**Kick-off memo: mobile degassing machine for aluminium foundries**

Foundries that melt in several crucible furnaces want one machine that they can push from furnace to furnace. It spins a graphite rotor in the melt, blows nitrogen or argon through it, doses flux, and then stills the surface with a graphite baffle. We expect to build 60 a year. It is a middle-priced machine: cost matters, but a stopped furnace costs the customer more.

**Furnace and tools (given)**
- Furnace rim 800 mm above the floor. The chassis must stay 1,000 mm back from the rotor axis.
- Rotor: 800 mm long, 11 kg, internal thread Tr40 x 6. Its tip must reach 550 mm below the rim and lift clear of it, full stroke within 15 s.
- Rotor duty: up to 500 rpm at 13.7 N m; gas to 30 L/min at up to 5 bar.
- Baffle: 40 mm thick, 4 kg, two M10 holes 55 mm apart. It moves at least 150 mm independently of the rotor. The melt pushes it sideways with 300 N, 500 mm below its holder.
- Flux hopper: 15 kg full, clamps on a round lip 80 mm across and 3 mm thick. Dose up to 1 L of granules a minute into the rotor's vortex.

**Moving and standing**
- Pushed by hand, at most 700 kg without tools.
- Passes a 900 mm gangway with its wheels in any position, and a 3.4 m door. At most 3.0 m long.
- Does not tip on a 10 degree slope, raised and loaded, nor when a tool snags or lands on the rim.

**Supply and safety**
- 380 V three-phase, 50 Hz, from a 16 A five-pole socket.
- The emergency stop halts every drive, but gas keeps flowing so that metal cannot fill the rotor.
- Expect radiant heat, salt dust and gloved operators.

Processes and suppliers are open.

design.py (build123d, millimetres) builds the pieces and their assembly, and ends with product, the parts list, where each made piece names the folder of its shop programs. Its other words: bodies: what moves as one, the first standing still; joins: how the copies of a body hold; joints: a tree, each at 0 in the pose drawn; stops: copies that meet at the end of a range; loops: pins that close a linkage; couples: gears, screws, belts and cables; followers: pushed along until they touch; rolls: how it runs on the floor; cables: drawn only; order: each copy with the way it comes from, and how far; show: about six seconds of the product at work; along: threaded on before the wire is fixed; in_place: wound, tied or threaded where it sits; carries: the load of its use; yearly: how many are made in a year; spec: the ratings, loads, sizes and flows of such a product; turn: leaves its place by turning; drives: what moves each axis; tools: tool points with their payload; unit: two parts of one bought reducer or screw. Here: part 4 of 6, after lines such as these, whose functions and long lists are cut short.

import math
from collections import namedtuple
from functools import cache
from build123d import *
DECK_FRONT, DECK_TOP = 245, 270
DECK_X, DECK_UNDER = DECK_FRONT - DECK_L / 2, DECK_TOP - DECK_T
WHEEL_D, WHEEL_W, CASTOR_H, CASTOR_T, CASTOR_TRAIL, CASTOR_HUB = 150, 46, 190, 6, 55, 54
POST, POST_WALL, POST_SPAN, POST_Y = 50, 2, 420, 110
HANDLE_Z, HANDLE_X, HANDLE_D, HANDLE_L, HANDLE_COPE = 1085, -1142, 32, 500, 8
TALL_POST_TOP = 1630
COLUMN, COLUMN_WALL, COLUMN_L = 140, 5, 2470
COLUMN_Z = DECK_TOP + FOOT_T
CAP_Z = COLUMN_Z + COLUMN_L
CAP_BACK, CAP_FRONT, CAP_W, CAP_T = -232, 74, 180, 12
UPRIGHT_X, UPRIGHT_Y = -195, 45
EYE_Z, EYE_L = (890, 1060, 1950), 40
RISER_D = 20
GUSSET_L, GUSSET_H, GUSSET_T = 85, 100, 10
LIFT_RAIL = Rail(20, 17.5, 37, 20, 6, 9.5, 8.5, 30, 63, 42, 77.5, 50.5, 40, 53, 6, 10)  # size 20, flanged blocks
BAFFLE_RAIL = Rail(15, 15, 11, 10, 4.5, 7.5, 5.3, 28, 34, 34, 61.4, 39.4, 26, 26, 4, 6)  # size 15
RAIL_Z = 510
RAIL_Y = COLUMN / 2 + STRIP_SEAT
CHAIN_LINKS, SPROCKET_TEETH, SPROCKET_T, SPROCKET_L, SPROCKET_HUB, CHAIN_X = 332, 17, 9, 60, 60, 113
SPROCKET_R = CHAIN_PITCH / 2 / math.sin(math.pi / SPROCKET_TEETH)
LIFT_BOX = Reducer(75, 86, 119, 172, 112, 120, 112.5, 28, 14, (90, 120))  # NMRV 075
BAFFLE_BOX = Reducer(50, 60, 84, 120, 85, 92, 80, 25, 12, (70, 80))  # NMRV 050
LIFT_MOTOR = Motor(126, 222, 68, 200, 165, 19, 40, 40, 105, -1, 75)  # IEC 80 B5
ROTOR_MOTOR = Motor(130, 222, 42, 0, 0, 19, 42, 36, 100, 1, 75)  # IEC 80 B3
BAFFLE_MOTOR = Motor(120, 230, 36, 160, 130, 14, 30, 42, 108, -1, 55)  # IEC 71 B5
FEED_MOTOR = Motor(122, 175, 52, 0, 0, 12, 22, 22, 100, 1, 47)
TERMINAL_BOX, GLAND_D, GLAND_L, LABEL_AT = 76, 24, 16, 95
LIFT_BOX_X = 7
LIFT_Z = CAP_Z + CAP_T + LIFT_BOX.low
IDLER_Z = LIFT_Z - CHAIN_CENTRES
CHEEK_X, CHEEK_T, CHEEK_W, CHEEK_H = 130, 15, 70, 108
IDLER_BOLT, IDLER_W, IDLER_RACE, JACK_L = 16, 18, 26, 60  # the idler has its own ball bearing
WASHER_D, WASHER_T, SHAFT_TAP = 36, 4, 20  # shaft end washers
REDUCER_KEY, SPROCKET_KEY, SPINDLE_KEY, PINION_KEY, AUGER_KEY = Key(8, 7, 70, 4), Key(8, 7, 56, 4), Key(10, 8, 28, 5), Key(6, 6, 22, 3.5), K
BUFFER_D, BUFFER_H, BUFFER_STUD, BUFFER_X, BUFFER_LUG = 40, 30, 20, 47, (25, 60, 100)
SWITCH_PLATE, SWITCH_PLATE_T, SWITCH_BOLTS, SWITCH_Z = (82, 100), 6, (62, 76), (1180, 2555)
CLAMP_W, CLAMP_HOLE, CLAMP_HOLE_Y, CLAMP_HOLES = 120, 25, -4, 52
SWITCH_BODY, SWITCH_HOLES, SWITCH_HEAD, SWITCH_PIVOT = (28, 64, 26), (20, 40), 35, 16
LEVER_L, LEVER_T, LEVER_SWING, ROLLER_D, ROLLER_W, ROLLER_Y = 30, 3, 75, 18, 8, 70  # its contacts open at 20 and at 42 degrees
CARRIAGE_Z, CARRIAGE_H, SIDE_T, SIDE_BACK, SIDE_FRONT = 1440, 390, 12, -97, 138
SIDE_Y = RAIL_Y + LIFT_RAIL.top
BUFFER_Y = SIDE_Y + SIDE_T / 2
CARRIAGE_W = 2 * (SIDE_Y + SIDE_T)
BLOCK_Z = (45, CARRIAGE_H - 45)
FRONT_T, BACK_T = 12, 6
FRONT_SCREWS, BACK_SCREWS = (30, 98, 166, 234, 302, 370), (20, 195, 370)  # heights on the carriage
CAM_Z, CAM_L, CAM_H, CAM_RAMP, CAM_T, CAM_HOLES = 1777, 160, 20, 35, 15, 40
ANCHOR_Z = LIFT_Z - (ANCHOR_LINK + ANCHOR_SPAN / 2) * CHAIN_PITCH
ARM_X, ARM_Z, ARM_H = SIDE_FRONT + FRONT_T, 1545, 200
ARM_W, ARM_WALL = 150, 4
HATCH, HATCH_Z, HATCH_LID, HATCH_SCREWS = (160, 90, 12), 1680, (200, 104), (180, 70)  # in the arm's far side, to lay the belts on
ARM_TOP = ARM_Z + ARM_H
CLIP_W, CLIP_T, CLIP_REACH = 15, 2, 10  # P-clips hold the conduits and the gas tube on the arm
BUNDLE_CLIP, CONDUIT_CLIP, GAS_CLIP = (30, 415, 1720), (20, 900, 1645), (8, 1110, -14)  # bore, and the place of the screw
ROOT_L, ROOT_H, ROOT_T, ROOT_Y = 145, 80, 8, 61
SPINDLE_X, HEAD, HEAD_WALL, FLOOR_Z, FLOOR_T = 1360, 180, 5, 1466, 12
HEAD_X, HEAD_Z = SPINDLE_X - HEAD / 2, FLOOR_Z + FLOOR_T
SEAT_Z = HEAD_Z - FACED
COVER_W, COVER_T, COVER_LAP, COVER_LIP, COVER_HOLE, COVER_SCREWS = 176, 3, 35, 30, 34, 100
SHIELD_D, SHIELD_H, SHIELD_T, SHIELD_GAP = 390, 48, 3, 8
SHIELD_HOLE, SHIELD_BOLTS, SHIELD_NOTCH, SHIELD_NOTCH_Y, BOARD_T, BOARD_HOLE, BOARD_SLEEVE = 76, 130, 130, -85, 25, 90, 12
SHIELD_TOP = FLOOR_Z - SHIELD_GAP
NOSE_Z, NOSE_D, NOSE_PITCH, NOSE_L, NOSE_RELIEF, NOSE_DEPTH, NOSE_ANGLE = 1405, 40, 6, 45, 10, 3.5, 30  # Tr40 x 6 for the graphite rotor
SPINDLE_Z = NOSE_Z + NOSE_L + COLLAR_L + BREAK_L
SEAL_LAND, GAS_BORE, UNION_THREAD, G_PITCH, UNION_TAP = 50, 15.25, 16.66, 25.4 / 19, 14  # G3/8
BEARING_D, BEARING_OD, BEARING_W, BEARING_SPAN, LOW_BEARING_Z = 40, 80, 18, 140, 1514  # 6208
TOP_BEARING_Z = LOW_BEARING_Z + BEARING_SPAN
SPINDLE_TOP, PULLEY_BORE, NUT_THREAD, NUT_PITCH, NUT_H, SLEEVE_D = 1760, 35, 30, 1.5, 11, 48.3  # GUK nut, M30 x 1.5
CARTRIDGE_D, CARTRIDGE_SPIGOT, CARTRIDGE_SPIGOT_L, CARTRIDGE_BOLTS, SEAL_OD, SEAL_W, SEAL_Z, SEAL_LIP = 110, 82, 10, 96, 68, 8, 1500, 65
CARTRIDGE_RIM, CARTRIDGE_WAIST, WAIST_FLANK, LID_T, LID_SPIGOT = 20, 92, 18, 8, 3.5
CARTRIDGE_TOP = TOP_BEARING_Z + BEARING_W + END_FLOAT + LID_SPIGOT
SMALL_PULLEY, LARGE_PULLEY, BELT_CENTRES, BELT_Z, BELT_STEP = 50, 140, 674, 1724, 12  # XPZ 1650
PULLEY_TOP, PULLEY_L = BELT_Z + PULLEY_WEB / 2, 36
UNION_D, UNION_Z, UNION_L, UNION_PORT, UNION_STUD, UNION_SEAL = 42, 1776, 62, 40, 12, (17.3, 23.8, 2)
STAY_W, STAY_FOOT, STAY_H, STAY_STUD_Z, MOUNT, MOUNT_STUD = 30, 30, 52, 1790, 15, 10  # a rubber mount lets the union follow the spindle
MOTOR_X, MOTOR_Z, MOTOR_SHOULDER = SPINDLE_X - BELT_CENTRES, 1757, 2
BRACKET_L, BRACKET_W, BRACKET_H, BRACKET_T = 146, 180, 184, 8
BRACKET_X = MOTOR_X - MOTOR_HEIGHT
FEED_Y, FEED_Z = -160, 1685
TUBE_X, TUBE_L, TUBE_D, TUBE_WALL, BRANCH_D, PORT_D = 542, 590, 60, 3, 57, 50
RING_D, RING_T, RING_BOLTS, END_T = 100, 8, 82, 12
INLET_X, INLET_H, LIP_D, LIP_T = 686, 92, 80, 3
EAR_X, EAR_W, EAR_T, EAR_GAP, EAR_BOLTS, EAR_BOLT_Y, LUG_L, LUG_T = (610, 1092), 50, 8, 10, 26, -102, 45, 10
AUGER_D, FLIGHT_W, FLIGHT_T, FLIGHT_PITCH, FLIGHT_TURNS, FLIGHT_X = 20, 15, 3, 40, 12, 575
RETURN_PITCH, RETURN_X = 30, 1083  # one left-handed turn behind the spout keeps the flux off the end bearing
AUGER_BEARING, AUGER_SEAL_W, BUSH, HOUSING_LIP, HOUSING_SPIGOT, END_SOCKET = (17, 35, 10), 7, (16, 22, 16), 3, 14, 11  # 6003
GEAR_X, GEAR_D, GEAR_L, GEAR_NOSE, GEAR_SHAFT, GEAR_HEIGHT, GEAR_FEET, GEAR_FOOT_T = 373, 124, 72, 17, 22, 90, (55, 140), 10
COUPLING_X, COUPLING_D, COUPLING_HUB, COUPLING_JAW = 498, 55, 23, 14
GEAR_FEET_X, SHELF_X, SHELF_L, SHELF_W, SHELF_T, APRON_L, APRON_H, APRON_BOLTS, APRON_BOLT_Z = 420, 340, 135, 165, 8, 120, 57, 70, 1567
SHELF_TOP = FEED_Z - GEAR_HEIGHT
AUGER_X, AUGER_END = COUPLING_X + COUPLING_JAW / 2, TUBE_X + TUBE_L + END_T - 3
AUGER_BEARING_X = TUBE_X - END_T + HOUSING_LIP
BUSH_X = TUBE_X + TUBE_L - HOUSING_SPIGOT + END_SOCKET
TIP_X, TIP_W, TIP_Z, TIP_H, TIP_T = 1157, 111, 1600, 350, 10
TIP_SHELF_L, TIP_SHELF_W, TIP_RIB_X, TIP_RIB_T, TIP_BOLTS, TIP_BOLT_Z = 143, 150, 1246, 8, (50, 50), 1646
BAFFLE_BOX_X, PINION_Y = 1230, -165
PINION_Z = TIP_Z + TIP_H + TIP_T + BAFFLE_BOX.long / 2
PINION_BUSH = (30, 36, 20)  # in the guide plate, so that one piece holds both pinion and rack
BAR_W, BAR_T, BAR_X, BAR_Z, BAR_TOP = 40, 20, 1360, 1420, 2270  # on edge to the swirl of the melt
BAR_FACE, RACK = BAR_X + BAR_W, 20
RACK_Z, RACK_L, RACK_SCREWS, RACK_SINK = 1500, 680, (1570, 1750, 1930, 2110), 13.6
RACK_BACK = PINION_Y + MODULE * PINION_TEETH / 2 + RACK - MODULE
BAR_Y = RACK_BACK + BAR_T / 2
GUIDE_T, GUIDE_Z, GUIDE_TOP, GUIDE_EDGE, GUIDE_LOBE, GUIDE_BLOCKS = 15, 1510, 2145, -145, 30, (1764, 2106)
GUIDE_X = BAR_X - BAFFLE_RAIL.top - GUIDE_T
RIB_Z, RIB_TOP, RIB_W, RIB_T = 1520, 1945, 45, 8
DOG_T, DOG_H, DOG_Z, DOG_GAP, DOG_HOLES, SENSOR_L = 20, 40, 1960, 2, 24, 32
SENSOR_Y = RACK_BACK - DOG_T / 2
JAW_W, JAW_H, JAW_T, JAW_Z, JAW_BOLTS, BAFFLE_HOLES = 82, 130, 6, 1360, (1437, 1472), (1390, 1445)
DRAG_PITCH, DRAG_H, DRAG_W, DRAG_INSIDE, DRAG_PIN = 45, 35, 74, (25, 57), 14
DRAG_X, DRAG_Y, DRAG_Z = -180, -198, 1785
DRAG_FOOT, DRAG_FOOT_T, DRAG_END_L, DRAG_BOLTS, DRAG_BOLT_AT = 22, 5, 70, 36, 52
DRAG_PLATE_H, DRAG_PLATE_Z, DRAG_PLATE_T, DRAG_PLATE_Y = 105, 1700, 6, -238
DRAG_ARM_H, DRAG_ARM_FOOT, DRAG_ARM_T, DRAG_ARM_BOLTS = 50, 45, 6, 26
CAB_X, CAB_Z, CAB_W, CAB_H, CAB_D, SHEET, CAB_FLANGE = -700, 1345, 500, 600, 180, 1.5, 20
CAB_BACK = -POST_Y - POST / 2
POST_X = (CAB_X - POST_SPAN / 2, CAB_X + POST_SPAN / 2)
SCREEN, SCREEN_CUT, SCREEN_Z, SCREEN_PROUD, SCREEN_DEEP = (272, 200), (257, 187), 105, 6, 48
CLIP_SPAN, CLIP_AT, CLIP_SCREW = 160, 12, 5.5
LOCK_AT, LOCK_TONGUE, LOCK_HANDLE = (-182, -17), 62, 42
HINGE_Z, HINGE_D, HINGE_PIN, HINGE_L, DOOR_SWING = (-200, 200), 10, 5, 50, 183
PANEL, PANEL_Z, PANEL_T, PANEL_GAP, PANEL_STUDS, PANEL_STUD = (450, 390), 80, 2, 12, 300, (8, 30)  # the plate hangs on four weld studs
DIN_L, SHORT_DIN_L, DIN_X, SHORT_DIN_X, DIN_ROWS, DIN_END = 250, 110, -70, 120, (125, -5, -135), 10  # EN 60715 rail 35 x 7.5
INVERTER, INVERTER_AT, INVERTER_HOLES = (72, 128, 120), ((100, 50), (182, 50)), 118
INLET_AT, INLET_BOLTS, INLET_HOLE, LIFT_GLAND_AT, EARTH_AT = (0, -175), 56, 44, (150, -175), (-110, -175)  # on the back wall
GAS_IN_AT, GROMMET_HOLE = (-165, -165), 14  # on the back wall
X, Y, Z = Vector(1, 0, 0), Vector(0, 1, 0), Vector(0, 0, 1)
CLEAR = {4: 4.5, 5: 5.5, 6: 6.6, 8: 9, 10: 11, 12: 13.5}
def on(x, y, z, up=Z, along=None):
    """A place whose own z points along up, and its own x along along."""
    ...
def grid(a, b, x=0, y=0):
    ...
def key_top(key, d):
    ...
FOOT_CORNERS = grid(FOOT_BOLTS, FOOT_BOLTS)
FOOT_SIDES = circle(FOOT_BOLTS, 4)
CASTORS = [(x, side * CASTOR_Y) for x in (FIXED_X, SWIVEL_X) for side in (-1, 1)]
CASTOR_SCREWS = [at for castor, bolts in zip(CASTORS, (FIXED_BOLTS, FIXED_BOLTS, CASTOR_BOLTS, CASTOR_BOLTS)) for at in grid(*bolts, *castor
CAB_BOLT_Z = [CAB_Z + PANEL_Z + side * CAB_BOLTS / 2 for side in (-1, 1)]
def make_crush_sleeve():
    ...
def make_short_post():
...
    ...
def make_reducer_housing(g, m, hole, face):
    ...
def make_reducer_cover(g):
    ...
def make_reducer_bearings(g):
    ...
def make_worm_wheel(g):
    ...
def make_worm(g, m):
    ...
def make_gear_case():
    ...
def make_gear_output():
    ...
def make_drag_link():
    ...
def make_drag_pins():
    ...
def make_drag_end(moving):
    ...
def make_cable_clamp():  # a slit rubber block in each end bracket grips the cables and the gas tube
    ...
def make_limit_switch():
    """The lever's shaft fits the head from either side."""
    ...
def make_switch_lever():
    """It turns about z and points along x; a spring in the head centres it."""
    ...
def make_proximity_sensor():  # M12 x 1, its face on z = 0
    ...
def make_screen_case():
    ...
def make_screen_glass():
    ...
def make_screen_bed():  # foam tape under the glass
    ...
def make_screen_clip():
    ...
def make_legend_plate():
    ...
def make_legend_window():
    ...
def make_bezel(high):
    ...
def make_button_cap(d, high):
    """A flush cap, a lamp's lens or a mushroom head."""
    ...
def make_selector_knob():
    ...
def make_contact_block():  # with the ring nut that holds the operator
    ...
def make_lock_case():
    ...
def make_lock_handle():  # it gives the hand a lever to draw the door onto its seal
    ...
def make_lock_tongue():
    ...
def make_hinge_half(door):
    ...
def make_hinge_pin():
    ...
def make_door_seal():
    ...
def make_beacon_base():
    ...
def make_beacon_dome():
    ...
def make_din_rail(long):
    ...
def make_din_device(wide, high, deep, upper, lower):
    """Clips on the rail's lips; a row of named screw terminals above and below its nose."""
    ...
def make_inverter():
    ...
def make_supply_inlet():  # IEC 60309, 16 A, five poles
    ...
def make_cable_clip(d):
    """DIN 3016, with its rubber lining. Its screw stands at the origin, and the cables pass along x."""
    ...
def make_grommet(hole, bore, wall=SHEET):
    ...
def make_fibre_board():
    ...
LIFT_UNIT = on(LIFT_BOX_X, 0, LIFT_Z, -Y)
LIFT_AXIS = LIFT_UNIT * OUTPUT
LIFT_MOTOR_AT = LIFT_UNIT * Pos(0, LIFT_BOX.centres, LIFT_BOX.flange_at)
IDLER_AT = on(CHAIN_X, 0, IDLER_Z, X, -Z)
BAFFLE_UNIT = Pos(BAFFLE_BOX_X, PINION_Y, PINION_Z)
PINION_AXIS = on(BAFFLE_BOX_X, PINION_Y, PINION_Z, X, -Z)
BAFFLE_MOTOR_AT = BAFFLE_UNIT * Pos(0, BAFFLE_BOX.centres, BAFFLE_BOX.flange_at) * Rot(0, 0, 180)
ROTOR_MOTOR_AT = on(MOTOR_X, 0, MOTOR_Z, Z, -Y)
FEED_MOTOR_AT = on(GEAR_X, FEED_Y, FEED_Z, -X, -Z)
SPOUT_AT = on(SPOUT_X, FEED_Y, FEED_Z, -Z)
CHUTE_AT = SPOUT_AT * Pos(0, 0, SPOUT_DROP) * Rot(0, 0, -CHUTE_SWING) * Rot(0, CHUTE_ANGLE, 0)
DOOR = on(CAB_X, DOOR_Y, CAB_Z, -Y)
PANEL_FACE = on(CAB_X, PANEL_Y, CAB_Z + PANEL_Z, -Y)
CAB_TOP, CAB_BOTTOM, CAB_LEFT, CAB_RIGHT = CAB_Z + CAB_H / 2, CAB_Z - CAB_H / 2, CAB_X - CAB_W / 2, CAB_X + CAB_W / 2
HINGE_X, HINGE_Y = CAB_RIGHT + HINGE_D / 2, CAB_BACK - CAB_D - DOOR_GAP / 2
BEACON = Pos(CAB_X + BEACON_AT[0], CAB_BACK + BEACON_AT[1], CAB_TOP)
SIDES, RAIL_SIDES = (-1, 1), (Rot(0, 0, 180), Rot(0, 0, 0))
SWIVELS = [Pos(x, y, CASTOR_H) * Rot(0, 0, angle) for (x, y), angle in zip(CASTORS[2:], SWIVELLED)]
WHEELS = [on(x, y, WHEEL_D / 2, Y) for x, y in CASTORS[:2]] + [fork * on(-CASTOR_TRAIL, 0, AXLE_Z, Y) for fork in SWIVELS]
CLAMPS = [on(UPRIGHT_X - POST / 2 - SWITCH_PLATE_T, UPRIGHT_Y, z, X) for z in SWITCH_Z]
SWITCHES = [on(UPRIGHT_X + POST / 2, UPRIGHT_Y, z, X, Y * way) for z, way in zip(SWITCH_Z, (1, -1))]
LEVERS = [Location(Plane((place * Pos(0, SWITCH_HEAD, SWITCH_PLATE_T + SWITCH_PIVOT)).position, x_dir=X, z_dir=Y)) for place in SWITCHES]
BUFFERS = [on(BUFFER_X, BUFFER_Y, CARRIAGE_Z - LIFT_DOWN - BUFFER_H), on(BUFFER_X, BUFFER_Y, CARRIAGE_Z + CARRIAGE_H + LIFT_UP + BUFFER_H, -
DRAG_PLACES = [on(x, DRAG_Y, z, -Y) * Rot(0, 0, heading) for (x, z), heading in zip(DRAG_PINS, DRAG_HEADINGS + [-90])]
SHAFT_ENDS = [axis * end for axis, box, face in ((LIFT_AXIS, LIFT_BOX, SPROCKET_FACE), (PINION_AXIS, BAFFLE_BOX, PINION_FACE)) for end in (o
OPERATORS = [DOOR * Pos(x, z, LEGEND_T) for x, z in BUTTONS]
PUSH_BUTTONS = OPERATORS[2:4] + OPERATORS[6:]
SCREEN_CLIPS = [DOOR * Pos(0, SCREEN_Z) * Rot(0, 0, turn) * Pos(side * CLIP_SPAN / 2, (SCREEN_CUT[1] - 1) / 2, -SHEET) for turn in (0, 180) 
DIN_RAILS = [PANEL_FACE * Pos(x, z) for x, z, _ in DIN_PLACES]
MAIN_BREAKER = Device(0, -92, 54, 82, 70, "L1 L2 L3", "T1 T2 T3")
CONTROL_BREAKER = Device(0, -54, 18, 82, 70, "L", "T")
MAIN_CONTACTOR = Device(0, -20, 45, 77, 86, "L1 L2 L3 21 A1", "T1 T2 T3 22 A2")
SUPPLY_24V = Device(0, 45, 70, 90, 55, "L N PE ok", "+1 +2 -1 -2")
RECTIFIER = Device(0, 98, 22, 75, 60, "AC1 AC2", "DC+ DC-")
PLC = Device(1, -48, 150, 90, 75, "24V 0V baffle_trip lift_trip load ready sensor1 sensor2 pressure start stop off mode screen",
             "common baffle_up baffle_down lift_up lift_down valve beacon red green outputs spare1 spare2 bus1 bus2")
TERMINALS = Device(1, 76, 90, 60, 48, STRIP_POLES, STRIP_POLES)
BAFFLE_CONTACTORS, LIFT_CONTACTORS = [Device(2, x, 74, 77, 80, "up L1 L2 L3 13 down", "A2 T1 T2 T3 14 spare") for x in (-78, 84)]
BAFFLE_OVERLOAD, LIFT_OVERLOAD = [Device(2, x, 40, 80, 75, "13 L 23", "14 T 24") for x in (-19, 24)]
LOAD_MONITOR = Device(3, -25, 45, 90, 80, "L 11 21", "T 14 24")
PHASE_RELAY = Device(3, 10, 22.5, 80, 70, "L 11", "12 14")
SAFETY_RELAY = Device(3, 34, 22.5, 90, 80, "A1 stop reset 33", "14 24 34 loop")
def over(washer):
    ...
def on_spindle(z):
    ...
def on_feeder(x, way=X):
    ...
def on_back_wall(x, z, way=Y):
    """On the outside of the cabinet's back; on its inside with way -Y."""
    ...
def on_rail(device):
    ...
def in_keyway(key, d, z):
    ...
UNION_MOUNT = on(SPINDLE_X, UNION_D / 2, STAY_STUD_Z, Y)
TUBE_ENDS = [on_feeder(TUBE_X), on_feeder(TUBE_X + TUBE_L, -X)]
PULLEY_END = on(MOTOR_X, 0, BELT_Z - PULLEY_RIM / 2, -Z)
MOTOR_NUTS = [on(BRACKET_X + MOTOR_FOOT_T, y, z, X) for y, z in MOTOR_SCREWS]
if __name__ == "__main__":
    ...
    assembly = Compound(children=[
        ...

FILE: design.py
        *[on(x, CAB_BACK, z, Y) * make_crush_sleeve() for x in POST_X for z in CAB_BOLT_Z],  # Crush sleeve
        *[Pos(x, POST_Y, DECK_TOP) * make_short_post() for x in POST_X],  # Short post
        *[on(POST_X[0] + POST / 2, side * POST_Y, HANDLE_Z, X) * make_side_tie() for side in SIDES],  # Side tie
        *[on(x, POST / 2 - POST_Y, HANDLE_Z, Y, -X) * make_cross_tie() for x in POST_X],  # Cross tie
        *[on(POST_X[0] - POST / 2, side * POST_Y, HANDLE_Z, -X, -Y) * make_handle_arm() for side in SIDES],  # Handle arm
        on(HANDLE_X, 0, HANDLE_Z, Y) * make_push_bar(),  # Push bar-1
        *[Pos(x, y, z) * make_tube_plug() for y, z in ((-POST_Y, TALL_POST_TOP), (POST_Y, HANDLE_Z + POST / 2)) for x in POST_X],  # Tube plug
        *[Pos(x, y, CASTOR_H) * make_fixed_fork() for x, y in CASTORS[:2]],  # Fixed fork
        *[place * make_wheel() for place in WHEELS[:2]],  # Fixed wheel
        *[Pos(x, y, CASTOR_H) * make_front_brake_pedal() for x, y in CASTORS[:2]],  # Front brake pedal
        *[Pos(x, y, CASTOR_H) * make_swivel_plate() for x, y in CASTORS[2:]],  # Swivel plate
        *[place * make_swivel_fork() for place in SWIVELS],  # Swivel fork
        *[place * make_brake_pedal() for place in SWIVELS],  # Brake pedal
        *[place * make_wheel() for place in WHEELS[2:]],  # Swivel wheel
        *[on(x, y, CASTOR_H - CASTOR_T, -Z) * make_ring(*LOCKING[10]) for x, y in CASTOR_SCREWS],  # Castor lock washer
        *[on(x, y, CASTOR_H - CASTOR_T, -Z) * over(LOCKING[10]) * make_screw(10, 20) for x, y in CASTOR_SCREWS],  # Castor screw
        Pos(0, 0, DECK_TOP) * make_foot_plate(),  # Foot plate-1
        Pos(0, 0, COLUMN_Z) * make_column(),  # Column-1
        *[side * on(0, COLUMN / 2, RAIL_Z, Y, Z) * make_rail_strip() for side in RAIL_SIDES],  # Rail strip
        *[Pos(UPRIGHT_X, side * UPRIGHT_Y, COLUMN_Z) * make_upright() for side in SIDES],  # Upright
        *[Rot(0, 0, turn) * on(COLUMN / 2, GUSSET_T / 2, COLUMN_Z, -Y) * make_foot_gusset() for turn in (90, 180, 270)],  # Foot gusset
        Pos(0, 0, CAP_Z) * make_cap_plate(),  # Cap plate-1
        on(CHEEK_X, 0, COLUMN_Z, X) * make_idler_cheek(),  # Idler cheek-1
        *[place * Pos(0, COLUMN / 2 - BUFFER_Y, -BUFFER_LUG[2]) * make_buffer_lug() for place in BUFFERS],  # Buffer lug
        on(DRAG_X - DRAG_FOOT - DRAG_PLATE_T, DRAG_Y, DRAG_PLATE_Z, X) * make_drag_chain_plate(),  # Drag chain plate-1
        *[Pos(UPRIGHT_X, 0, z) * make_conduit_eye() for z in EYE_Z],  # Conduit eye
        *[Pos(UPRIGHT_X, 0, z + SWITCH_PLATE_T) * make_grommet(CLAMP_HOLE, RISER_D + 0.4, SWITCH_PLATE_T) for z in EYE_Z],  # Eye grommet
        *[Pos(x, y, COLUMN_Z) * make_sunk_screw(12, 40) for x, y in FOOT_CORNERS],  # Foot screw
        *[on(x, y, DECK_UNDER, -Z) * make_ring(*WASHER[12]) for x, y in FOOT_CORNERS],  # Foot washer
        *[on(x, y, DECK_UNDER, -Z) * over(WASHER[12]) * make_nyloc_nut(12) for x, y in FOOT_CORNERS],  # Foot nut
        *[Pos(x, y, COLUMN_Z) * make_set_screw(8, 12) for x, y in FOOT_SIDES],  # Plumbing screw
        *[side * Pos(0, RAIL_Y, RAIL_Z) * make_rail(LIFT_RAIL) for side in RAIL_SIDES],  # Lift rail
        *[side * on(0, RAIL_Y + LIFT_RAIL.h - LIFT_RAIL.sink, z, Y) * make_screw(5, 20) for side in RAIL_SIDES for z in RAIL_HOLE_Z],  # Lift rail screw
        *[place * make_buffer() for place in BUFFERS],  # Buffer
        *[place * make_switch_plate() for place in SWITCHES],  # Switch plate
        *[place * make_clamp_plate() for place in CLAMPS],  # Clamp plate
        *[CLAMPS[1] * on(CLAMP_HOLE_Y - UPRIGHT_Y, side * CLAMP_HOLES / 2, 0, -Z) * make_grommet(CLAMP_HOLE, RISER_D + 0.4, SWITCH_PLATE_T) for side in SIDES],  # Conduit grommet
        *[place * on(x, y, 0, -Z) * make_ring(*LOCKING[6]) for place in CLAMPS for x, y in grid(*SWITCH_BOLTS)],  # Clamp lock washer
        *[place * on(x, y, 0, -Z) * over(LOCKING[6]) * make_screw(6, 65) for place in CLAMPS for x, y in grid(*SWITCH_BOLTS)],  # Clamp screw
        *[place * Pos(0, 0, SWITCH_PLATE_T) * make_limit_switch() for place in SWITCHES],  # Limit switch
        *[place * make_switch_lever() for place in LEVERS],  # Switch lever
        *[place * Pos(x, y, SWITCH_PLATE_T + SWITCH_BODY[2]) * make_screw(4, 30) for place in SWITCHES for x, y in grid(*SWITCH_HOLES)],  # Limit switch screw
        LIFT_MOTOR_AT * make_motor_frame(LIFT_MOTOR),  # Lift motor frame-1
        LIFT_MOTOR_AT * make_motor_stator(LIFT_MOTOR),  # Lift motor stator-1
        LIFT_MOTOR_AT * make_motor_rotor(LIFT_MOTOR),  # Lift motor rotor-1
        LIFT_MOTOR_AT * make_motor_bearings(LIFT_MOTOR),  # Lift motor bearings-1
        LIFT_MOTOR_AT * make_motor_cowl(LIFT_MOTOR),  # Lift motor cowl-1
        LIFT_MOTOR_AT * Pos(0, 0, LIFT_MOTOR.long - LIFT_MOTOR.cowl) * make_motor_brake(LIFT_MOTOR),  # Lift motor brake-1
        LIFT_UNIT * make_reducer_housing(LIFT_BOX, LIFT_MOTOR, CLEAR[10], "low"),  # Lift reducer housing-1
        *[LIFT_UNIT * on(side * LIFT_BOX.wide / 2, 0, 0, X * side) * make_reducer_cover(LIFT_BOX) for side in SIDES],  # Lift reducer cover
        LIFT_UNIT * make_reducer_bearings(LIFT_BOX),  # Lift reducer bearings-1
        LIFT_AXIS * make_worm_wheel(LIFT_BOX),  # Lift worm wheel-1
        LIFT_UNIT * Pos(0, LIFT_BOX.centres) * make_worm(LIFT_BOX, LIFT_MOTOR),  # Lift worm-1
        LIFT_MOTOR_AT * make_flange_bolts(LIFT_MOTOR),  # Lift flange bolts-1
        *[Pos(x, y, CAP_Z + CAP_T + LIFT_BOX.lug) * make_ring(*LOCKING[10]) for x, y in LIFT_BOX_BOLTS],  # Lift reducer lock washer
        *[Pos(x, y, CAP_Z + CAP_T + LIFT_BOX.lug) * over(LOCKING[10]) * make_screw(10, 25) for x, y in LIFT_BOX_BOLTS],  # Lift reducer screw
        LIFT_AXIS * make_lift_shaft(),  # Lift shaft-1
        *[axis * in_keyway(*seats[0]) * make_key(REDUCER_KEY) for axis, seats in ((LIFT_AXIS, LIFT_KEYWAYS), (PINION_AXIS, PINION_KEYWAYS))],  # Reducer key
        LIFT_AXIS * in_keyway(*LIFT_KEYWAYS[1]) * make_key(SPROCKET_KEY),  # Sprocket key-1
        LIFT_AXIS * Pos(0, 0, CHAIN_X - LIFT_BOX_X) * make_sprocket(),  # Sprocket-1
        *[place * make_end_washer() for place in SHAFT_ENDS],  # End washer
        *[place * Pos(0, 0, WASHER_T) * make_ring(*LOCKING[8]) for place in SHAFT_ENDS],  # Shaft end lock washer
        *[place * Pos(0, 0, WASHER_T) * over(LOCKING[8]) * make_screw(8, 20) for place in SHAFT_ENDS],  # Shaft end screw
        IDLER_AT * make_idler(),  # Idler sprocket-1
        IDLER_AT * make_idler_race(),  # Idler race-1
        IDLER_AT * Pos(0, 0, IDLER_W / 2) * make_ring(IDLER_BOLT + 0.5, IDLER_RACE, CHEEK_X - CHAIN_X - IDLER_W / 2),  # Idler spacer-1
        on(CHEEK_X + CHEEK_T, 0, IDLER_Z, X) * make_ring(*WASHER[16]),  # Idler washer-1
        on(CHEEK_X + CHEEK_T, 0, IDLER_Z, X) * over(WASHER[16]) * make_screw(16, 60),  # Idler bolt-1
        on(CHAIN_X - IDLER_W / 2, 0, IDLER_Z, -X) * make_ring(*LOCKING[16]),  # Idler lock washer-1
        on(CHAIN_X - IDLER_W / 2, 0, IDLER_Z, -X) * over(LOCKING[16]) * make_nut(16),  # Idler nut-1
        Pos(CHEEK_X + CHEEK_T / 2, 0, IDLER_Z + IDLER_BOLT / 2 + JACK_L) * make_hex_bolt(8, 60),  # Jack screw-1
        Pos(CHEEK_X + CHEEK_T / 2, 0, COLUMN_Z + CHEEK_H) * make_nut(8),  # Jack nut-1
        on(CHAIN_X, 0, LIFT_Z, -X, -Z) * make_roller_chain(),  # Roller chain-1

        *[side * Pos(0, RAIL_Y, CARRIAGE_Z + z) * make_rail_block(LIFT_RAIL) for side in RAIL_SIDES for z in BLOCK_Z],  # Lift block
        on(0, -SIDE_Y, CARRIAGE_Z, -Y) * make_near_side_plate(),  # Near side plate-1
        on(0, SIDE_Y + SIDE_T, CARRIAGE_Z, -Y) * make_far_side_plate(),  # Far side plate-1
        *[side * on(x, SIDE_Y + SIDE_T, CARRIAGE_Z + z, Y) * make_ring(*LOCKING[6]) for side in RAIL_SIDES for x, z in BLOCK_BOLTS],  # Lift block lock washer
        *[side * on(x, SIDE_Y + SIDE_T, CARRIAGE_Z + z, Y) * over(LOCKING[6]) * make_screw(6, 20) for side in RAIL_SIDES for x, z in BLOCK_BOLTS],  # Lift block screw
        on(SIDE_BACK - BACK_T, 0, CARRIAGE_Z, X) * make_back_plate(),  # Back plate-1
        *[on(SIDE_BACK - BACK_T, y, CARRIAGE_Z + z, -X) * make_screw(6, 20) for y in EDGE_Y for z in BACK_SCREWS],  # Back plate screw
        on(SIDE_BACK - BACK_T, ROLLER_Y + CAM_T / 2, CAM_Z, -Y, Z) * make_switch_cam(),  # Switch cam-1
        *[on(SIDE_BACK, ROLLER_Y, CAM_Z + side * CAM_HOLES / 2, X) * make_screw(5, 12) for side in SIDES],  # Cam screw
        on(DRAG_ARM_X, -CARRIAGE_W / 2, DRAG_ARM_Z, -Y) * make_drag_chain_arm(),  # Drag chain arm-1
        *[on(x, -CARRIAGE_W / 2 - DRAG_ARM_T, z, -Y) * make_screw(6, 16) for x, z in DRAG_ARM_SCREWS],  # Drag chain arm screw
        on(SIDE_FRONT, -SPROCKET_R, ANCHOR_Z, X, Z) * make_chain_anchor(),  # Chain anchor-1
        *[on(ARM_X, y, z, X) * make_ring(*LOCKING[8]) for y, z in ANCHOR_BOLTS],  # Anchor lock washer
        *[on(ARM_X, y, z, X) * over(LOCKING[8]) * make_screw(8, 25) for y, z in ANCHOR_BOLTS],  # Anchor screw
        on(SIDE_FRONT, 0, CARRIAGE_Z, X) * make_front_plate(),  # Front plate-1
        *[on(ARM_X, y, CARRIAGE_Z + z, X) * make_ring(*LOCKING[6]) for y in EDGE_Y for z in FRONT_SCREWS],  # Front plate lock washer
        *[on(ARM_X, y, CARRIAGE_Z + z, X) * over(LOCKING[6]) * make_screw(6, 25) for y in EDGE_Y for z in FRONT_SCREWS],  # Front plate screw
        ARM_MIDDLE * make_arm(),  # Arm-1
        *[place * make_thread_bush() for place in INSERTS],  # Thread bush
        HATCH_AT * make_hatch_lid(),  # Hatch lid-1
        *[HATCH_AT * Pos(x, y, COVER_T) * make_screw(4, 8) for x, y in grid(*HATCH_SCREWS)],  # Hatch screw
        CABLE_CLIPS[0] * make_cable_clip(BUNDLE_CLIP[0]),  # Bundle clip-1
        CABLE_CLIPS[1] * make_cable_clip(CONDUIT_CLIP[0]),  # Conduit clip-1
        CABLE_CLIPS[2] * make_cable_clip(GAS_CLIP[0]),  # Gas tube clip-1
        *[place * Pos(0, 0, CLIP_T) * make_screw(5, 8) for place in CABLE_CLIPS],  # Cable clip screw
        *[on(ARM_X, side * ROOT_Y + ROOT_T / 2, ARM_TOP, -Y) * make_root_gusset() for side in SIDES],  # Root gusset
        on_spindle(HEAD_Z) * make_head_box(),  # Head box-1
        on_spindle(FLOOR_Z) * make_head_floor(),  # Head floor-1
        on(GUIDE_X, GUIDE_EDGE, GUIDE_Z, X) * make_guide_plate(),  # Guide plate-1
        on(GUIDE_X, BAR_Y + RIB_T / 2, RIB_Z, -Y, Z) * make_guide_rib(),  # Guide rib-1
        *[Pos(x, -ARM_W / 2, FEED_Z - EAR_T / 2 - LUG_T) * make_feeder_lug() for x in EAR_X],  # Feeder lug
        on_spindle(ARM_TOP) * make_head_cover(),  # Head cover-1
        on(SPINDLE_X, UNION_D / 2 + MOUNT, ARM_TOP + COVER_T, Z, Y) * make_union_stay(),  # Union stay-1
        *[Pos(COVER_SCREW_X, y, ARM_TOP + COVER_T) * make_screw(4, 8) for y in COVER_SCREW_Y],  # Cover screw
        *[on(SPINDLE_X + HEAD / 2, y, COVER_SCREW_Z, X) * make_ring(4.3, 10, COVER_T) for y in COVER_SCREW_Y],  # Cover spacer
        *[on(SPINDLE_X + HEAD / 2 + 2 * COVER_T, y, COVER_SCREW_Z, X) * make_screw(4, 10) for y in COVER_SCREW_Y],  # Cover lip screw
        on_spindle(SHIELD_TOP - SHIELD_T) * make_shield_disc(),  # Shield disc-1
        on_spindle(SHIELD_TOP - SHIELD_H) * Rot(0, 0, RIM_GAP / 2 - 90) * make_shield_rim(),  # Shield rim-1
        on_spindle(SHIELD_TOP - SHIELD_T - BOARD_T) * make_fibre_board(),  # Shield board-1
        *[on_spindle(SHIELD_TOP) * Pos(x, y) * make_ring(8.4, 16, SHIELD_GAP) for x, y in SHIELD_SCREWS],  # Shield spacer
        *[on_spindle(SHIELD_TOP - SHIELD_T - BOARD_T) * Pos(x, y) * make_ring(8.4, BOARD_SLEEVE, BOARD_T) for x, y in SHIELD_SCREWS],  # Board sleeve
        *[on_spindle(SHIELD_TOP - SHIELD_T - BOARD_T) * on(x, y, 0, -Z) * make_ring(8.4, 24, 2) for x, y in SHIELD_SCREWS],  # Shield washer
        *[on_spindle(SHIELD_TOP - SHIELD_T - BOARD_T) * on(x, y, -2, -Z) * make_screw(8, 50) for x, y in SHIELD_SCREWS],  # Shield screw
        on_spindle(SEAT_Z) * make_cartridge(),  # Cartridge-1
        *[on_spindle(FLOOR_Z) * on(x, y, 0, -Z) * make_ring(*LOCKING[6]) for x, y in CARTRIDGE_SCREWS],  # Cartridge lock washer
        *[on_spindle(FLOOR_Z) * on(x, y, 0, -Z) * over(LOCKING[6]) * make_screw(6, 25) for x, y in CARTRIDGE_SCREWS],  # Cartridge screw
        on_spindle(SEAL_Z) * make_lip_seal(SEAL_LAND, SEAL_OD, SEAL_W),  # Spindle seal-1
        on_spindle(SPINDLE_Z) * make_spindle(),  # Spindle-1
        on_spindle(NOSE_Z) * make_rotor_coupling(),  # Rotor coupling-1
        *[on_spindle(z) * make_inner_ring(BEARING_D, BEARING_OD, BEARING_W) for z in (LOW_BEARING_Z, TOP_BEARING_Z)],  # Spindle bearing inner
        *[on_spindle(z) * make_outer_ring(BEARING_D, BEARING_OD, BEARING_W) for z in (LOW_BEARING_Z, TOP_BEARING_Z)],  # Spindle bearing outer
        on_spindle(LOW_BEARING_Z + BEARING_W) * make_bearing_sleeve(),  # Bearing sleeve-1
        on_spindle(CARTRIDGE_TOP) * make_bearing_cap(),  # Bearing cap-1
        *[on_spindle(CARTRIDGE_TOP + LID_T) * Pos(x, y) * make_ring(*LOCKING[6]) for x, y in CARTRIDGE_SCREWS],  # Bearing cap lock washer
        *[on_spindle(CARTRIDGE_TOP + LID_T) * Pos(x, y) * over(LOCKING[6]) * make_screw(6, 20) for x, y in CARTRIDGE_SCREWS],  # Bearing cap screw
        on_spindle(TOP_BEARING_Z + BEARING_W) * make_pulley_sleeve(),  # Pulley sleeve-1
        on_spindle(SPINDLE_Z) * in_keyway(*SPINDLE_KEYWAY) * make_key(SPINDLE_KEY),  # Spindle key-1
        on_spindle(BELT_Z) * make_spindle_pulley(),  # Spindle pulley-1
        on_spindle(PULLEY_TOP) * make_lock_nut(),  # Spindle nut-1
        on_spindle(SPINDLE_TOP) * make_ring(*UNION_SEAL),  # Union seal-1
        on_spindle(SPINDLE_TOP) * over(UNION_SEAL) * make_union_stem(),  # Union stem-1
        on_spindle(UNION_Z) * make_union_body(),  # Union body-1
        UNION_MOUNT * make_rubber_mount(),  # Union mount-1
        UNION_MOUNT * Pos(0, 0, MOUNT + COVER_T) * make_ring(*WASHER[4]),  # Mount washer-1
        UNION_MOUNT * Pos(0, 0, MOUNT + COVER_T) * over(WASHER[4]) * make_nyloc_nut(4),  # Mount nut-1
        Pos(BRACKET_X, 0, ARM_TOP) * make_motor_base(),  # Motor base-1
        on(BRACKET_X - BRACKET_T, 0, ARM_TOP + BRACKET_T, X) * make_motor_plate(),  # Motor plate-1
        *[on(BRACKET_X - BRACKET_T, side * (BRACKET_W - BRACKET_T) / 2 - BRACKET_T / 2, ARM_TOP + BRACKET_T, Y, -X) * make_motor_gusset() for side in SIDES],  # Motor gusset
        *[Pos(x, y, ARM_TOP + BRACKET_T) * make_ring(*WASHER[8]) for x, y in BRACKET_SCREWS],  # Motor base washer
        *[Pos(x, y, ARM_TOP + BRACKET_T) * over(WASHER[8]) * make_ring(*LOCKING[8]) for x, y in BRACKET_SCREWS],  # Motor base lock washer
        *[Pos(x, y, ARM_TOP + BRACKET_T) * over(WASHER[8]) * over(LOCKING[8]) * make_screw(8, 20) for x, y in BRACKET_SCREWS],  # Motor base screw
        ROTOR_MOTOR_AT * make_motor_frame(ROTOR_MOTOR, feet=True),  # Rotor motor frame-1
        ROTOR_MOTOR_AT * make_motor_stator(ROTOR_MOTOR),  # Rotor motor stator-1
        ROTOR_MOTOR_AT * make_motor_rotor(ROTOR_MOTOR, keyed=True),  # Rotor motor rotor-1
        ROTOR_MOTOR_AT * make_motor_bearings(ROTOR_MOTOR),  # Rotor motor bearings-1
        ROTOR_MOTOR_AT * make_motor_cowl(ROTOR_MOTOR),  # Rotor motor cowl-1
        ROTOR_MOTOR_AT * on(ROTOR_MOTOR.wide / 2, 0, LABEL_AT, X) * make_rating_plate(),  # Rotor motor label-1
        *[on(BRACKET_X - BRACKET_T, y, z, -X) * make_screw(8, 30) for y, z in MOTOR_SCREWS],  # Motor foot screw
        *[place * make_ring(*WASHER[8]) for place in MOTOR_NUTS],  # Motor foot washer
        *[place * over(WASHER[8]) * make_nyloc_nut(8) for place in MOTOR_NUTS],  # Motor foot nut
        on(MOTOR_X, 0, BELT_Z, Z, -Y) * make_motor_pulley(),  # Motor pulley-1
        PULLEY_END * make_ring(*PULLEY_WASHER),  # Pulley washer-1
        PULLEY_END * over(PULLEY_WASHER) * make_ring(*LOCKING[6]),  # Pulley lock washer-1
        PULLEY_END * over(PULLEY_WASHER) * over(LOCKING[6]) * make_screw(6, 20),  # Pulley screw-1
        *[Pos(MOTOR_X, 0, BELT_Z + side * BELT_STEP / 2) * make_belt() for side in SIDES],  # Belt
        Pos(SHELF_X, -ARM_W / 2, SHELF_TOP - SHELF_T) * make_feeder_shelf(),  # Feeder shelf-1
        on(SHELF_X, -ARM_W / 2, APRON_Z, -Y) * make_feeder_apron(),  # Feeder apron-1
        on(GEAR_FEET_X - SHELF_T / 2, -ARM_W / 2 - SHELF_T, SHELF_TOP - SHELF_T, X, -Y) * make_feeder_rib(),  # Feeder rib-1
        *[on(x, -ARM_W / 2 - SHELF_T, z, -Y) * make_ring(*LOCKING[8]) for x, z in APRON_SCREWS],  # Apron lock washer
        *[on(x, -ARM_W / 2 - SHELF_T, z, -Y) * over(LOCKING[8]) * make_screw(8, 20) for x, z in APRON_SCREWS],  # Apron screw
        FEED_MOTOR_AT * make_motor_frame(FEED_MOTOR),  # Feeder motor frame-1
        FEED_MOTOR_AT * make_motor_stator(FEED_MOTOR),  # Feeder motor stator-1
        FEED_MOTOR_AT * make_motor_rotor(FEED_MOTOR),  # Feeder motor rotor-1
        FEED_MOTOR_AT * make_motor_bearings(FEED_MOTOR),  # Feeder motor bearings-1
        FEED_MOTOR_AT * make_motor_cowl(FEED_MOTOR),  # Feeder motor cowl-1
        FEED_MOTOR_AT * make_band_label(FEED_MOTOR),  # Feeder motor label-1
        on_feeder(GEAR_X) * make_gear_case(),  # Feeder gear case-1
        on_feeder(GEAR_X) * make_gear_output(),  # Feeder gear output-1
        *[Pos(x, y, SHELF_TOP + GEAR_FOOT_T) * make_ring(*LOCKING[8]) for x, y in GEAR_SCREWS],  # Gear case lock washer
        *[Pos(x, y, SHELF_TOP + GEAR_FOOT_T) * over(LOCKING[8]) * make_screw(8, 20) for x, y in GEAR_SCREWS],  # Gear case screw
        on_feeder(COUPLING_X) * make_coupling_hub(GEAR_SHAFT, GEAR_KEY, -1),  # Gear hub-1
        on_feeder(COUPLING_X) * make_coupling_hub(AUGER_BEARING[0], AUGER_KEY, 1),  # Auger hub-1
        on_feeder(COUPLING_X) * make_spider(),  # Coupling spider-1
        Pos(COUPLING_X - HUB_SCREW_AT, FEED_Y, FEED_Z + key_top(GEAR_KEY, GEAR_SHAFT) + 12) * make_set_screw(6, 12),  # Gear hub screw-1
        Pos(COUPLING_X + HUB_SCREW_AT, FEED_Y, FEED_Z + key_top(AUGER_KEY, AUGER_BEARING[0]) + 16) * make_set_screw(6, 16),  # Auger hub screw-1
        on_feeder(TUBE_X) * make_feed_tube(),  # Feed tube-1
        *[end * make_tube_flange() for end in TUBE_ENDS],  # Tube flange
        *[Pos(x, FEED_Y + TUBE_D / 2, FEED_Z - EAR_T / 2) * make_tube_ear() for x in EAR_X],  # Tube ear
        Pos(INLET_X, FEED_Y, FEED_Z) * make_inlet_pipe(),  # Inlet pipe-1
        Pos(INLET_X, FEED_Y, FEED_Z + INLET_H) * make_inlet_lip(),  # Inlet lip-1
        SPOUT_AT * make_spout(),  # Spout-1
        CHUTE_AT * make_chute(),  # Chute-1
        *[Pos(x + side * EAR_BOLTS / 2, EAR_BOLT_Y, FEED_Z + EAR_T / 2) * make_ring(*LOCKING[6]) for x in EAR_X for side in SIDES],  # Ear lock washer
        *[Pos(x + side * EAR_BOLTS / 2, EAR_BOLT_Y, FEED_Z + EAR_T / 2) * over(LOCKING[6]) * make_screw(6, 16) for x in EAR_X for side in SIDES],  # Ear screw
        TUBE_ENDS[0] * make_feed_housing(),  # Feed housing-1
        TUBE_ENDS[1] * make_feed_end_cap(),  # Feed end cap-1
        *[end * Pos(x, y) * make_screw(6, 20) for end in (on_feeder(TUBE_X - END_T, -X), on_feeder(TUBE_X + TUBE_L + END_T)) for x, y in RING_SCREWS],  # Housing screw
        on_feeder(AUGER_X) * make_auger_shaft(),  # Auger shaft-1
        on_feeder(FLIGHT_X) * make_flight(FLIGHT_PITCH, FLIGHT_TURNS),  # Auger flight-1
        on_feeder(RETURN_X) * make_flight(RETURN_PITCH, 1, left=True),  # Return flight-1
        on_feeder(AUGER_X) * in_keyway(*AUGER_KEYWAY) * make_key(AUGER_KEY),  # Auger key-1
        on_feeder(AUGER_BEARING_X) * make_inner_ring(*AUGER_BEARING),  # Auger bearing inner-1
        on_feeder(AUGER_BEARING_X) * make_outer_ring(*AUGER_BEARING),  # Auger bearing outer-1
        on_feeder(TUBE_X + CIRCLIP_Z) * make_circlip(),  # Auger circlip-1
        *[end * Pos(0, 0, HOUSING_SPIGOT - AUGER_SEAL_W - 1) * make_lip_seal(AUGER_D, AUGER_BEARING[1], AUGER_SEAL_W) for end in TUBE_ENDS],  # Auger seal
        on_feeder(BUSH_X) * make_bush(*BUSH),  # Auger bush-1
        on(TIP_X, -ARM_W / 2, TIP_Z, -Y) * make_tip_plate(),  # Tip plate-1
        Pos(TIP_X, -ARM_W / 2, TIP_Z + TIP_H) * make_tip_shelf(),  # Tip shelf-1
        on(TIP_RIB_X, -ARM_W / 2 - TIP_T, TIP_Z + TIP_H, X, -Y) * make_tip_rib(),  # Tip rib-1
        *[on(x, -ARM_W / 2 - TIP_T, z, -Y) * make_ring(*WASHER[8]) for x, z in TIP_SCREWS],  # Tip plate washer
        *[on(x, -ARM_W / 2 - TIP_T, z, -Y) * over(WASHER[8]) * make_ring(*LOCKING[8]) for x, z in TIP_SCREWS],  # Tip plate lock washer
        *[on(x, -ARM_W / 2 - TIP_T, z, -Y) * over(WASHER[8]) * over(LOCKING[8]) * make_screw(8, 25) for x, z in TIP_SCREWS],  # Tip plate screw
        BAFFLE_MOTOR_AT * make_motor_frame(BAFFLE_MOTOR),  # Baffle motor frame-1
        BAFFLE_MOTOR_AT * make_motor_stator(BAFFLE_MOTOR),  # Baffle motor stator-1
        BAFFLE_MOTOR_AT * make_motor_rotor(BAFFLE_MOTOR),  # Baffle motor rotor-1
        BAFFLE_MOTOR_AT * make_motor_bearings(BAFFLE_MOTOR),  # Baffle motor bearings-1
        BAFFLE_MOTOR_AT * make_motor_cowl(BAFFLE_MOTOR),  # Baffle motor cowl-1
        BAFFLE_MOTOR_AT * on(BAFFLE_MOTOR.wide / 2, 0, LABEL_AT, X) * make_rating_plate(),  # Baffle motor label-1
        BAFFLE_UNIT * make_reducer_housing(BAFFLE_BOX, BAFFLE_MOTOR, 8.5, "end"),  # Baffle reducer housing-1
        *[BAFFLE_UNIT * on(side * BAFFLE_BOX.wide / 2, 0, 0, X * side) * make_reducer_cover(BAFFLE_BOX) for side in SIDES],  # Baffle reducer cover
        BAFFLE_UNIT * make_reducer_bearings(BAFFLE_BOX),  # Baffle reducer bearings-1
        PINION_AXIS * make_worm_wheel(BAFFLE_BOX),  # Baffle worm wheel-1
        BAFFLE_UNIT * Pos(0, BAFFLE_BOX.centres) * make_worm(BAFFLE_BOX, BAFFLE_MOTOR),  # Baffle worm-1
        BAFFLE_MOTOR_AT * make_flange_bolts(BAFFLE_MOTOR),  # Baffle flange bolts-1
        *[on(x, y, TIP_Z + TIP_H, -Z) * make_ring(*WASHER[8]) for x, y in BAFFLE_BOX_SCREWS],  # Baffle reducer washer
        *[on(x, y, TIP_Z + TIP_H, -Z) * over(WASHER[8]) * make_screw(8, 35) for x, y in BAFFLE_BOX_SCREWS],  # Baffle reducer screw
        *[Pos(x, y, TIP_Z + TIP_H + TIP_T + BAFFLE_BOX.lug) * make_nyloc_nut(8) for x, y in BAFFLE_BOX_SCREWS],  # Baffle reducer nut
        PINION_AXIS * make_pinion_shaft(),  # Pinion shaft-1
        PINION_AXIS * in_keyway(*PINION_KEYWAYS[1]) * make_key(PINION_KEY),  # Pinion key-1
        PINION_AXIS * Pos(0, 0, PINION_FACE) * make_pinion(),  # Pinion-1
        on(GUIDE_X + GUIDE_T, PINION_Y, PINION_Z, -X) * make_bush(*PINION_BUSH),  # Pinion bush-1
        *[on(BAR_X, BAR_Y, z, Z, Y) * make_rail_block(BAFFLE_RAIL) for z in GUIDE_BLOCKS],  # Baffle block
        *[on(GUIDE_X, y, z, -X) * make_screw(4, 20) for y, z in GUIDE_BLOCK_BOLTS],  # Baffle block screw
        *[on(GUIDE_X + GUIDE_T, SENSOR_Y, z, X) * make_screw(8, 12) for z in STOP_Z],  # Stop screw
        *[on(GUIDE_X + GUIDE_T, SENSOR_Y, z, -X) * make_proximity_sensor() for z in SENSOR_Z],  # Proximity sensor
        *[on(GUIDE_X, SENSOR_Y, z, -X) * make_nut(12, 18, 6) for z in SENSOR_Z],  # Sensor nut
        Pos(BAR_X + BAR_W / 2, BAR_Y, BAR_Z) * make_baffle_bar(),  # Baffle bar-1
        on(BAR_X, BAR_Y, BAFFLE_RAIL_Z, Z, Y) * make_rail(BAFFLE_RAIL),  # Baffle rail-1
        *[on(BAR_X - BAFFLE_RAIL.h + BAFFLE_RAIL.sink, BAR_Y, z, -X) * make_screw(4, 16) for z in BAFFLE_RAIL_HOLES],  # Baffle rail screw
        Pos(BAR_FACE - RACK / 2, RACK_BACK, RACK_Z) * make_rack(),  # Rack-1
        *[on(BAR_FACE - RACK / 2, BAR_Y + BAR_T / 2, z, Y) * make_sunk_screw(6, 30) for z in RACK_SCREWS],  # Rack screw
        on(DOG_END, SENSOR_Y, DOG_Z, -X, Z) * make_baffle_dog(),  # Baffle dog-1
        *[on(DOG_SCREW_X, BAR_Y + BAR_T / 2, z, Y) * make_ring(*LOCKING[8]) for z in DOG_SCREW_Z],  # Dog lock washer
        *[on(DOG_SCREW_X, BAR_Y + BAR_T / 2, z, Y) * over(LOCKING[8]) * make_screw(8, 40) for z in DOG_SCREW_Z],  # Dog screw
        *[on(x, BAR_Y, JAW_Z, X) * make_baffle_jaw() for x in (BAR_X - JAW_T, BAR_FACE)],  # Baffle jaw
        *[on(BAR_X - JAW_T, BAR_Y, z, -X) * make_ring(*LOCKING[8]) for z in JAW_BOLTS],  # Jaw lock washer
        *[on(BAR_X - JAW_T, BAR_Y, z, -X) * over(LOCKING[8]) * make_screw(8, 65) for z in JAW_BOLTS],  # Jaw screw
        *[on(BAR_FACE + JAW_T, BAR_Y, z, X) * make_nut(8) for z in JAW_BOLTS],  # Jaw nut
        DRAG_PLACES[0] * make_drag_end(False),  # Drag chain fixed end-1
        *[place * make_drag_link() for place in DRAG_PLACES[:-1]],  # Drag link
        *[place * make_drag_pins() for place in DRAG_PLACES],  # Drag pins
        DRAG_PLACES[-1] * make_drag_end(True),  # Drag chain moving end-1
        *[place * Pos(way * (DRAG_H / 2 + 5), 0) * make_cable_clamp() for place, way in ((DRAG_PLACES[0], -1), (DRAG_PLACES[-1], 1))],  # Cable clamp
        *[on(DRAG_X - DRAG_FOOT + DRAG_FOOT_T, y, DRAG_Z - DRAG_BOLT_AT, X) * make_screw(6, 12) for y in DRAG_BOLT_Y],  # Fixed end screw
        *[on(DRAG_ARM_X - DRAG_FOOT_T, y, DRAG_ARM_Z, -X) * make_screw(6, 12) for y in DRAG_BOLT_Y],  # Moving end screw
        Pos(CAB_X, CAB_BACK, CAB_Z) * make_cabinet_shell(),  # Cabinet shell-1
        Pos(CAB_X, CAB_BACK, CAB_TOP - SHEET) * make_cabinet_roof(),  # Cabinet roof-1
        Pos(CAB_X, CAB_BACK, CAB_BOTTOM + SHEET) * make_cabinet_floor(),  # Cabinet floor-1
        DOOR * make_door(),  # Door-1
        *[Pos(HINGE_X, HINGE_Y, CAB_Z + z) * make_hinge_half(False) for z in HINGE_Z],  # Frame knuckle
        *[Pos(HINGE_X, HINGE_Y, CAB_Z + z) * make_hinge_half(True) for z in HINGE_Z],  # Door knuckle
        *[Pos(HINGE_X, HINGE_Y, CAB_Z + z) * make_hinge_pin() for z in HINGE_Z],  # Hinge pin
        DOOR * Pos(0, 0, -SHEET) * make_door_seal(),  # Door seal-1
        DOOR * Pos(*LOCK_AT) * make_lock_case(),  # Lock case-1
        DOOR * Pos(*LOCK_AT) * make_lock_tongue(),  # Lock tongue-1
        DOOR * Pos(*LOCK_AT) * make_lock_handle(),  # Lock handle-1
        DOOR * on(*LOCK_AT, -SHEET, -Z) * make_nut(22, 27, 4),  # Lock nut-1
        DOOR * Pos(0, SCREEN_Z) * make_screen_case(),  # Screen case-1
        DOOR * Pos(0, SCREEN_Z) * make_screen_glass(),  # Screen glass-1
        DOOR * Pos(0, SCREEN_Z) * make_screen_bed(),  # Screen bed-1
        *[place * make_screen_clip() for place in SCREEN_CLIPS],  # Screen clip
        *[place * on(0, CLIP_SCREW, -25, -Z) * make_screw(4, 25) for place in SCREEN_CLIPS],  # Clip screw

        *[DOOR * Pos(x, z) * make_legend_plate() for x, z in BUTTONS],  # Legend plate
        *[DOOR * Pos(x, z) * make_legend_window() for x, z in BUTTONS],  # Legend window
        *[place * make_bezel(3) for place in OPERATORS[:2]],  # Lamp bezel
        OPERATORS[0] * make_button_cap(28, 13),  # Red lens-1
        OPERATORS[1] * make_button_cap(28, 13),  # Green lens-1
        *[place * make_bezel(11) for place in PUSH_BUTTONS],  # Button bezel
        *[place * make_button_cap(22, 11) for place in PUSH_BUTTONS[:2]],  # Green button
        *[place * make_button_cap(22, 11) for place in PUSH_BUTTONS[2:]],  # Red button
        OPERATORS[4] * make_bezel(11),  # Selector bezel-1
        OPERATORS[4] * make_selector_knob(),  # Selector knob-1
        OPERATORS[5] * make_bezel(11),  # Emergency stop bezel-1
        OPERATORS[5] * make_button_cap(40, 28),  # Emergency stop head-1
        *[DOOR * Pos(x, z, -SHEET) * make_contact_block() for x, z in BUTTONS],  # Contact block
        BEACON * make_grommet(GROMMET_HOLE, 4.4),  # Beacon grommet-1
        BEACON * make_beacon_base(),  # Beacon base-1
        BEACON * make_beacon_dome(),  # Beacon dome-1
        *[on(CAB_X + x, CAB_BACK + y, CAB_TOP - SHEET, -Z) * make_screw(4, 10) for x, y in BEACON_SCREWS],  # Beacon screw
        PANEL_FACE * Pos(0, 0, -PANEL_T) * make_mounting_plate(),  # Mounting plate-1
        *[on_back_wall(x, PANEL_Z + z, -Y) * make_weld_stud(*PANEL_STUD) for x, z in PANEL_HOLES],  # Panel stud
        *[on_back_wall(x, PANEL_Z + z, -Y) * make_ring(10.5, 18, PANEL_GAP) for x, z in PANEL_HOLES],  # Panel spacer
        *[PANEL_FACE * Pos(x, z) * make_ring(*WASHER[8]) for x, z in PANEL_HOLES],  # Panel washer
        *[PANEL_FACE * Pos(x, z) * over(WASHER[8]) * make_nyloc_nut(8) for x, z in PANEL_HOLES],  # Panel nut
        *[on_back_wall(x, z, -Y) * make_ring(*WASHER[8]) for x, z in CAB_HOLES],  # Wall washer
        *[on_back_wall(x, z, -Y) * over(WASHER[8]) * make_screw(8, 70) for x, z in CAB_HOLES],  # Cabinet screw
        *[on_back_wall(x, z) * Pos(0, 0, POST) * make_ring(*WASHER[8]) for x, z in CAB_HOLES],  # Cabinet washer
        *[on_back_wall(x, z) * Pos(0, 0, POST) * over(WASHER[8]) * make_nyloc_nut(8) for x, z in CAB_HOLES],  # Cabinet nut
        *[place * make_din_rail(DIN_L) for place in DIN_RAILS[:3]],  # DIN rail
        DIN_RAILS[3] * make_din_rail(SHORT_DIN_L),  # Short DIN rail-1
        *[PANEL_FACE * Pos(x, z, 1) * make_tapping_screw() for x, z in DIN_HOLES],  # DIN rail screw
        on_rail(MAIN_BREAKER) * make_din_device(*MAIN_BREAKER[2:]),  # Main breaker-1
        on_rail(CONTROL_BREAKER) * make_din_device(*CONTROL_BREAKER[2:]),  # Control breaker-1
        on_rail(MAIN_CONTACTOR) * make_din_device(*MAIN_CONTACTOR[2:]),  # Main contactor-1
        on_rail(SUPPLY_24V) * make_din_device(*SUPPLY_24V[2:]),  # Power supply-1
        on_rail(RECTIFIER) * make_din_device(*RECTIFIER[2:]),  # Brake rectifier-1
        on_rail(PLC) * make_din_device(*PLC[2:]),  # PLC-1
        on_rail(TERMINALS) * make_din_device(*TERMINALS[2:]),  # Terminal strip-1
        *[on_rail(device) * make_din_device(*LIFT_CONTACTORS[2:]) for device in (LIFT_CONTACTORS, BAFFLE_CONTACTORS)],  # Reversing contactors
        *[on_rail(device) * make_din_device(*LIFT_OVERLOAD[2:]) for device in (LIFT_OVERLOAD, BAFFLE_OVERLOAD)],  # Motor protector
        on_rail(LOAD_MONITOR) * make_din_device(*LOAD_MONITOR[2:]),  # Load monitor-1
        on_rail(PHASE_RELAY) * make_din_device(*PHASE_RELAY[2:]),  # Phase relay-1
        on_rail(SAFETY_RELAY) * make_din_device(*SAFETY_RELAY[2:]),  # Safety relay-1
        *[PANEL_FACE * Pos(x, z) * make_inverter() for x, z in INVERTER_AT],  # Inverter
        *[PANEL_FACE * Pos(x, z, 4) * make_tapping_screw() for x, z in INVERTER_SCREWS],  # Inverter screw
        on_back_wall(*INLET_AT) * make_supply_inlet(),  # Supply inlet-1
        *[on_back_wall(x, z) * Pos(0, 0, 8) * make_screw(4, 16) for x, z in INLET_SCREWS],  # Inlet screw
        *[on_back_wall(x, z, -Y) * make_nyloc_nut(4) for x, z in INLET_SCREWS],  # Inlet nut
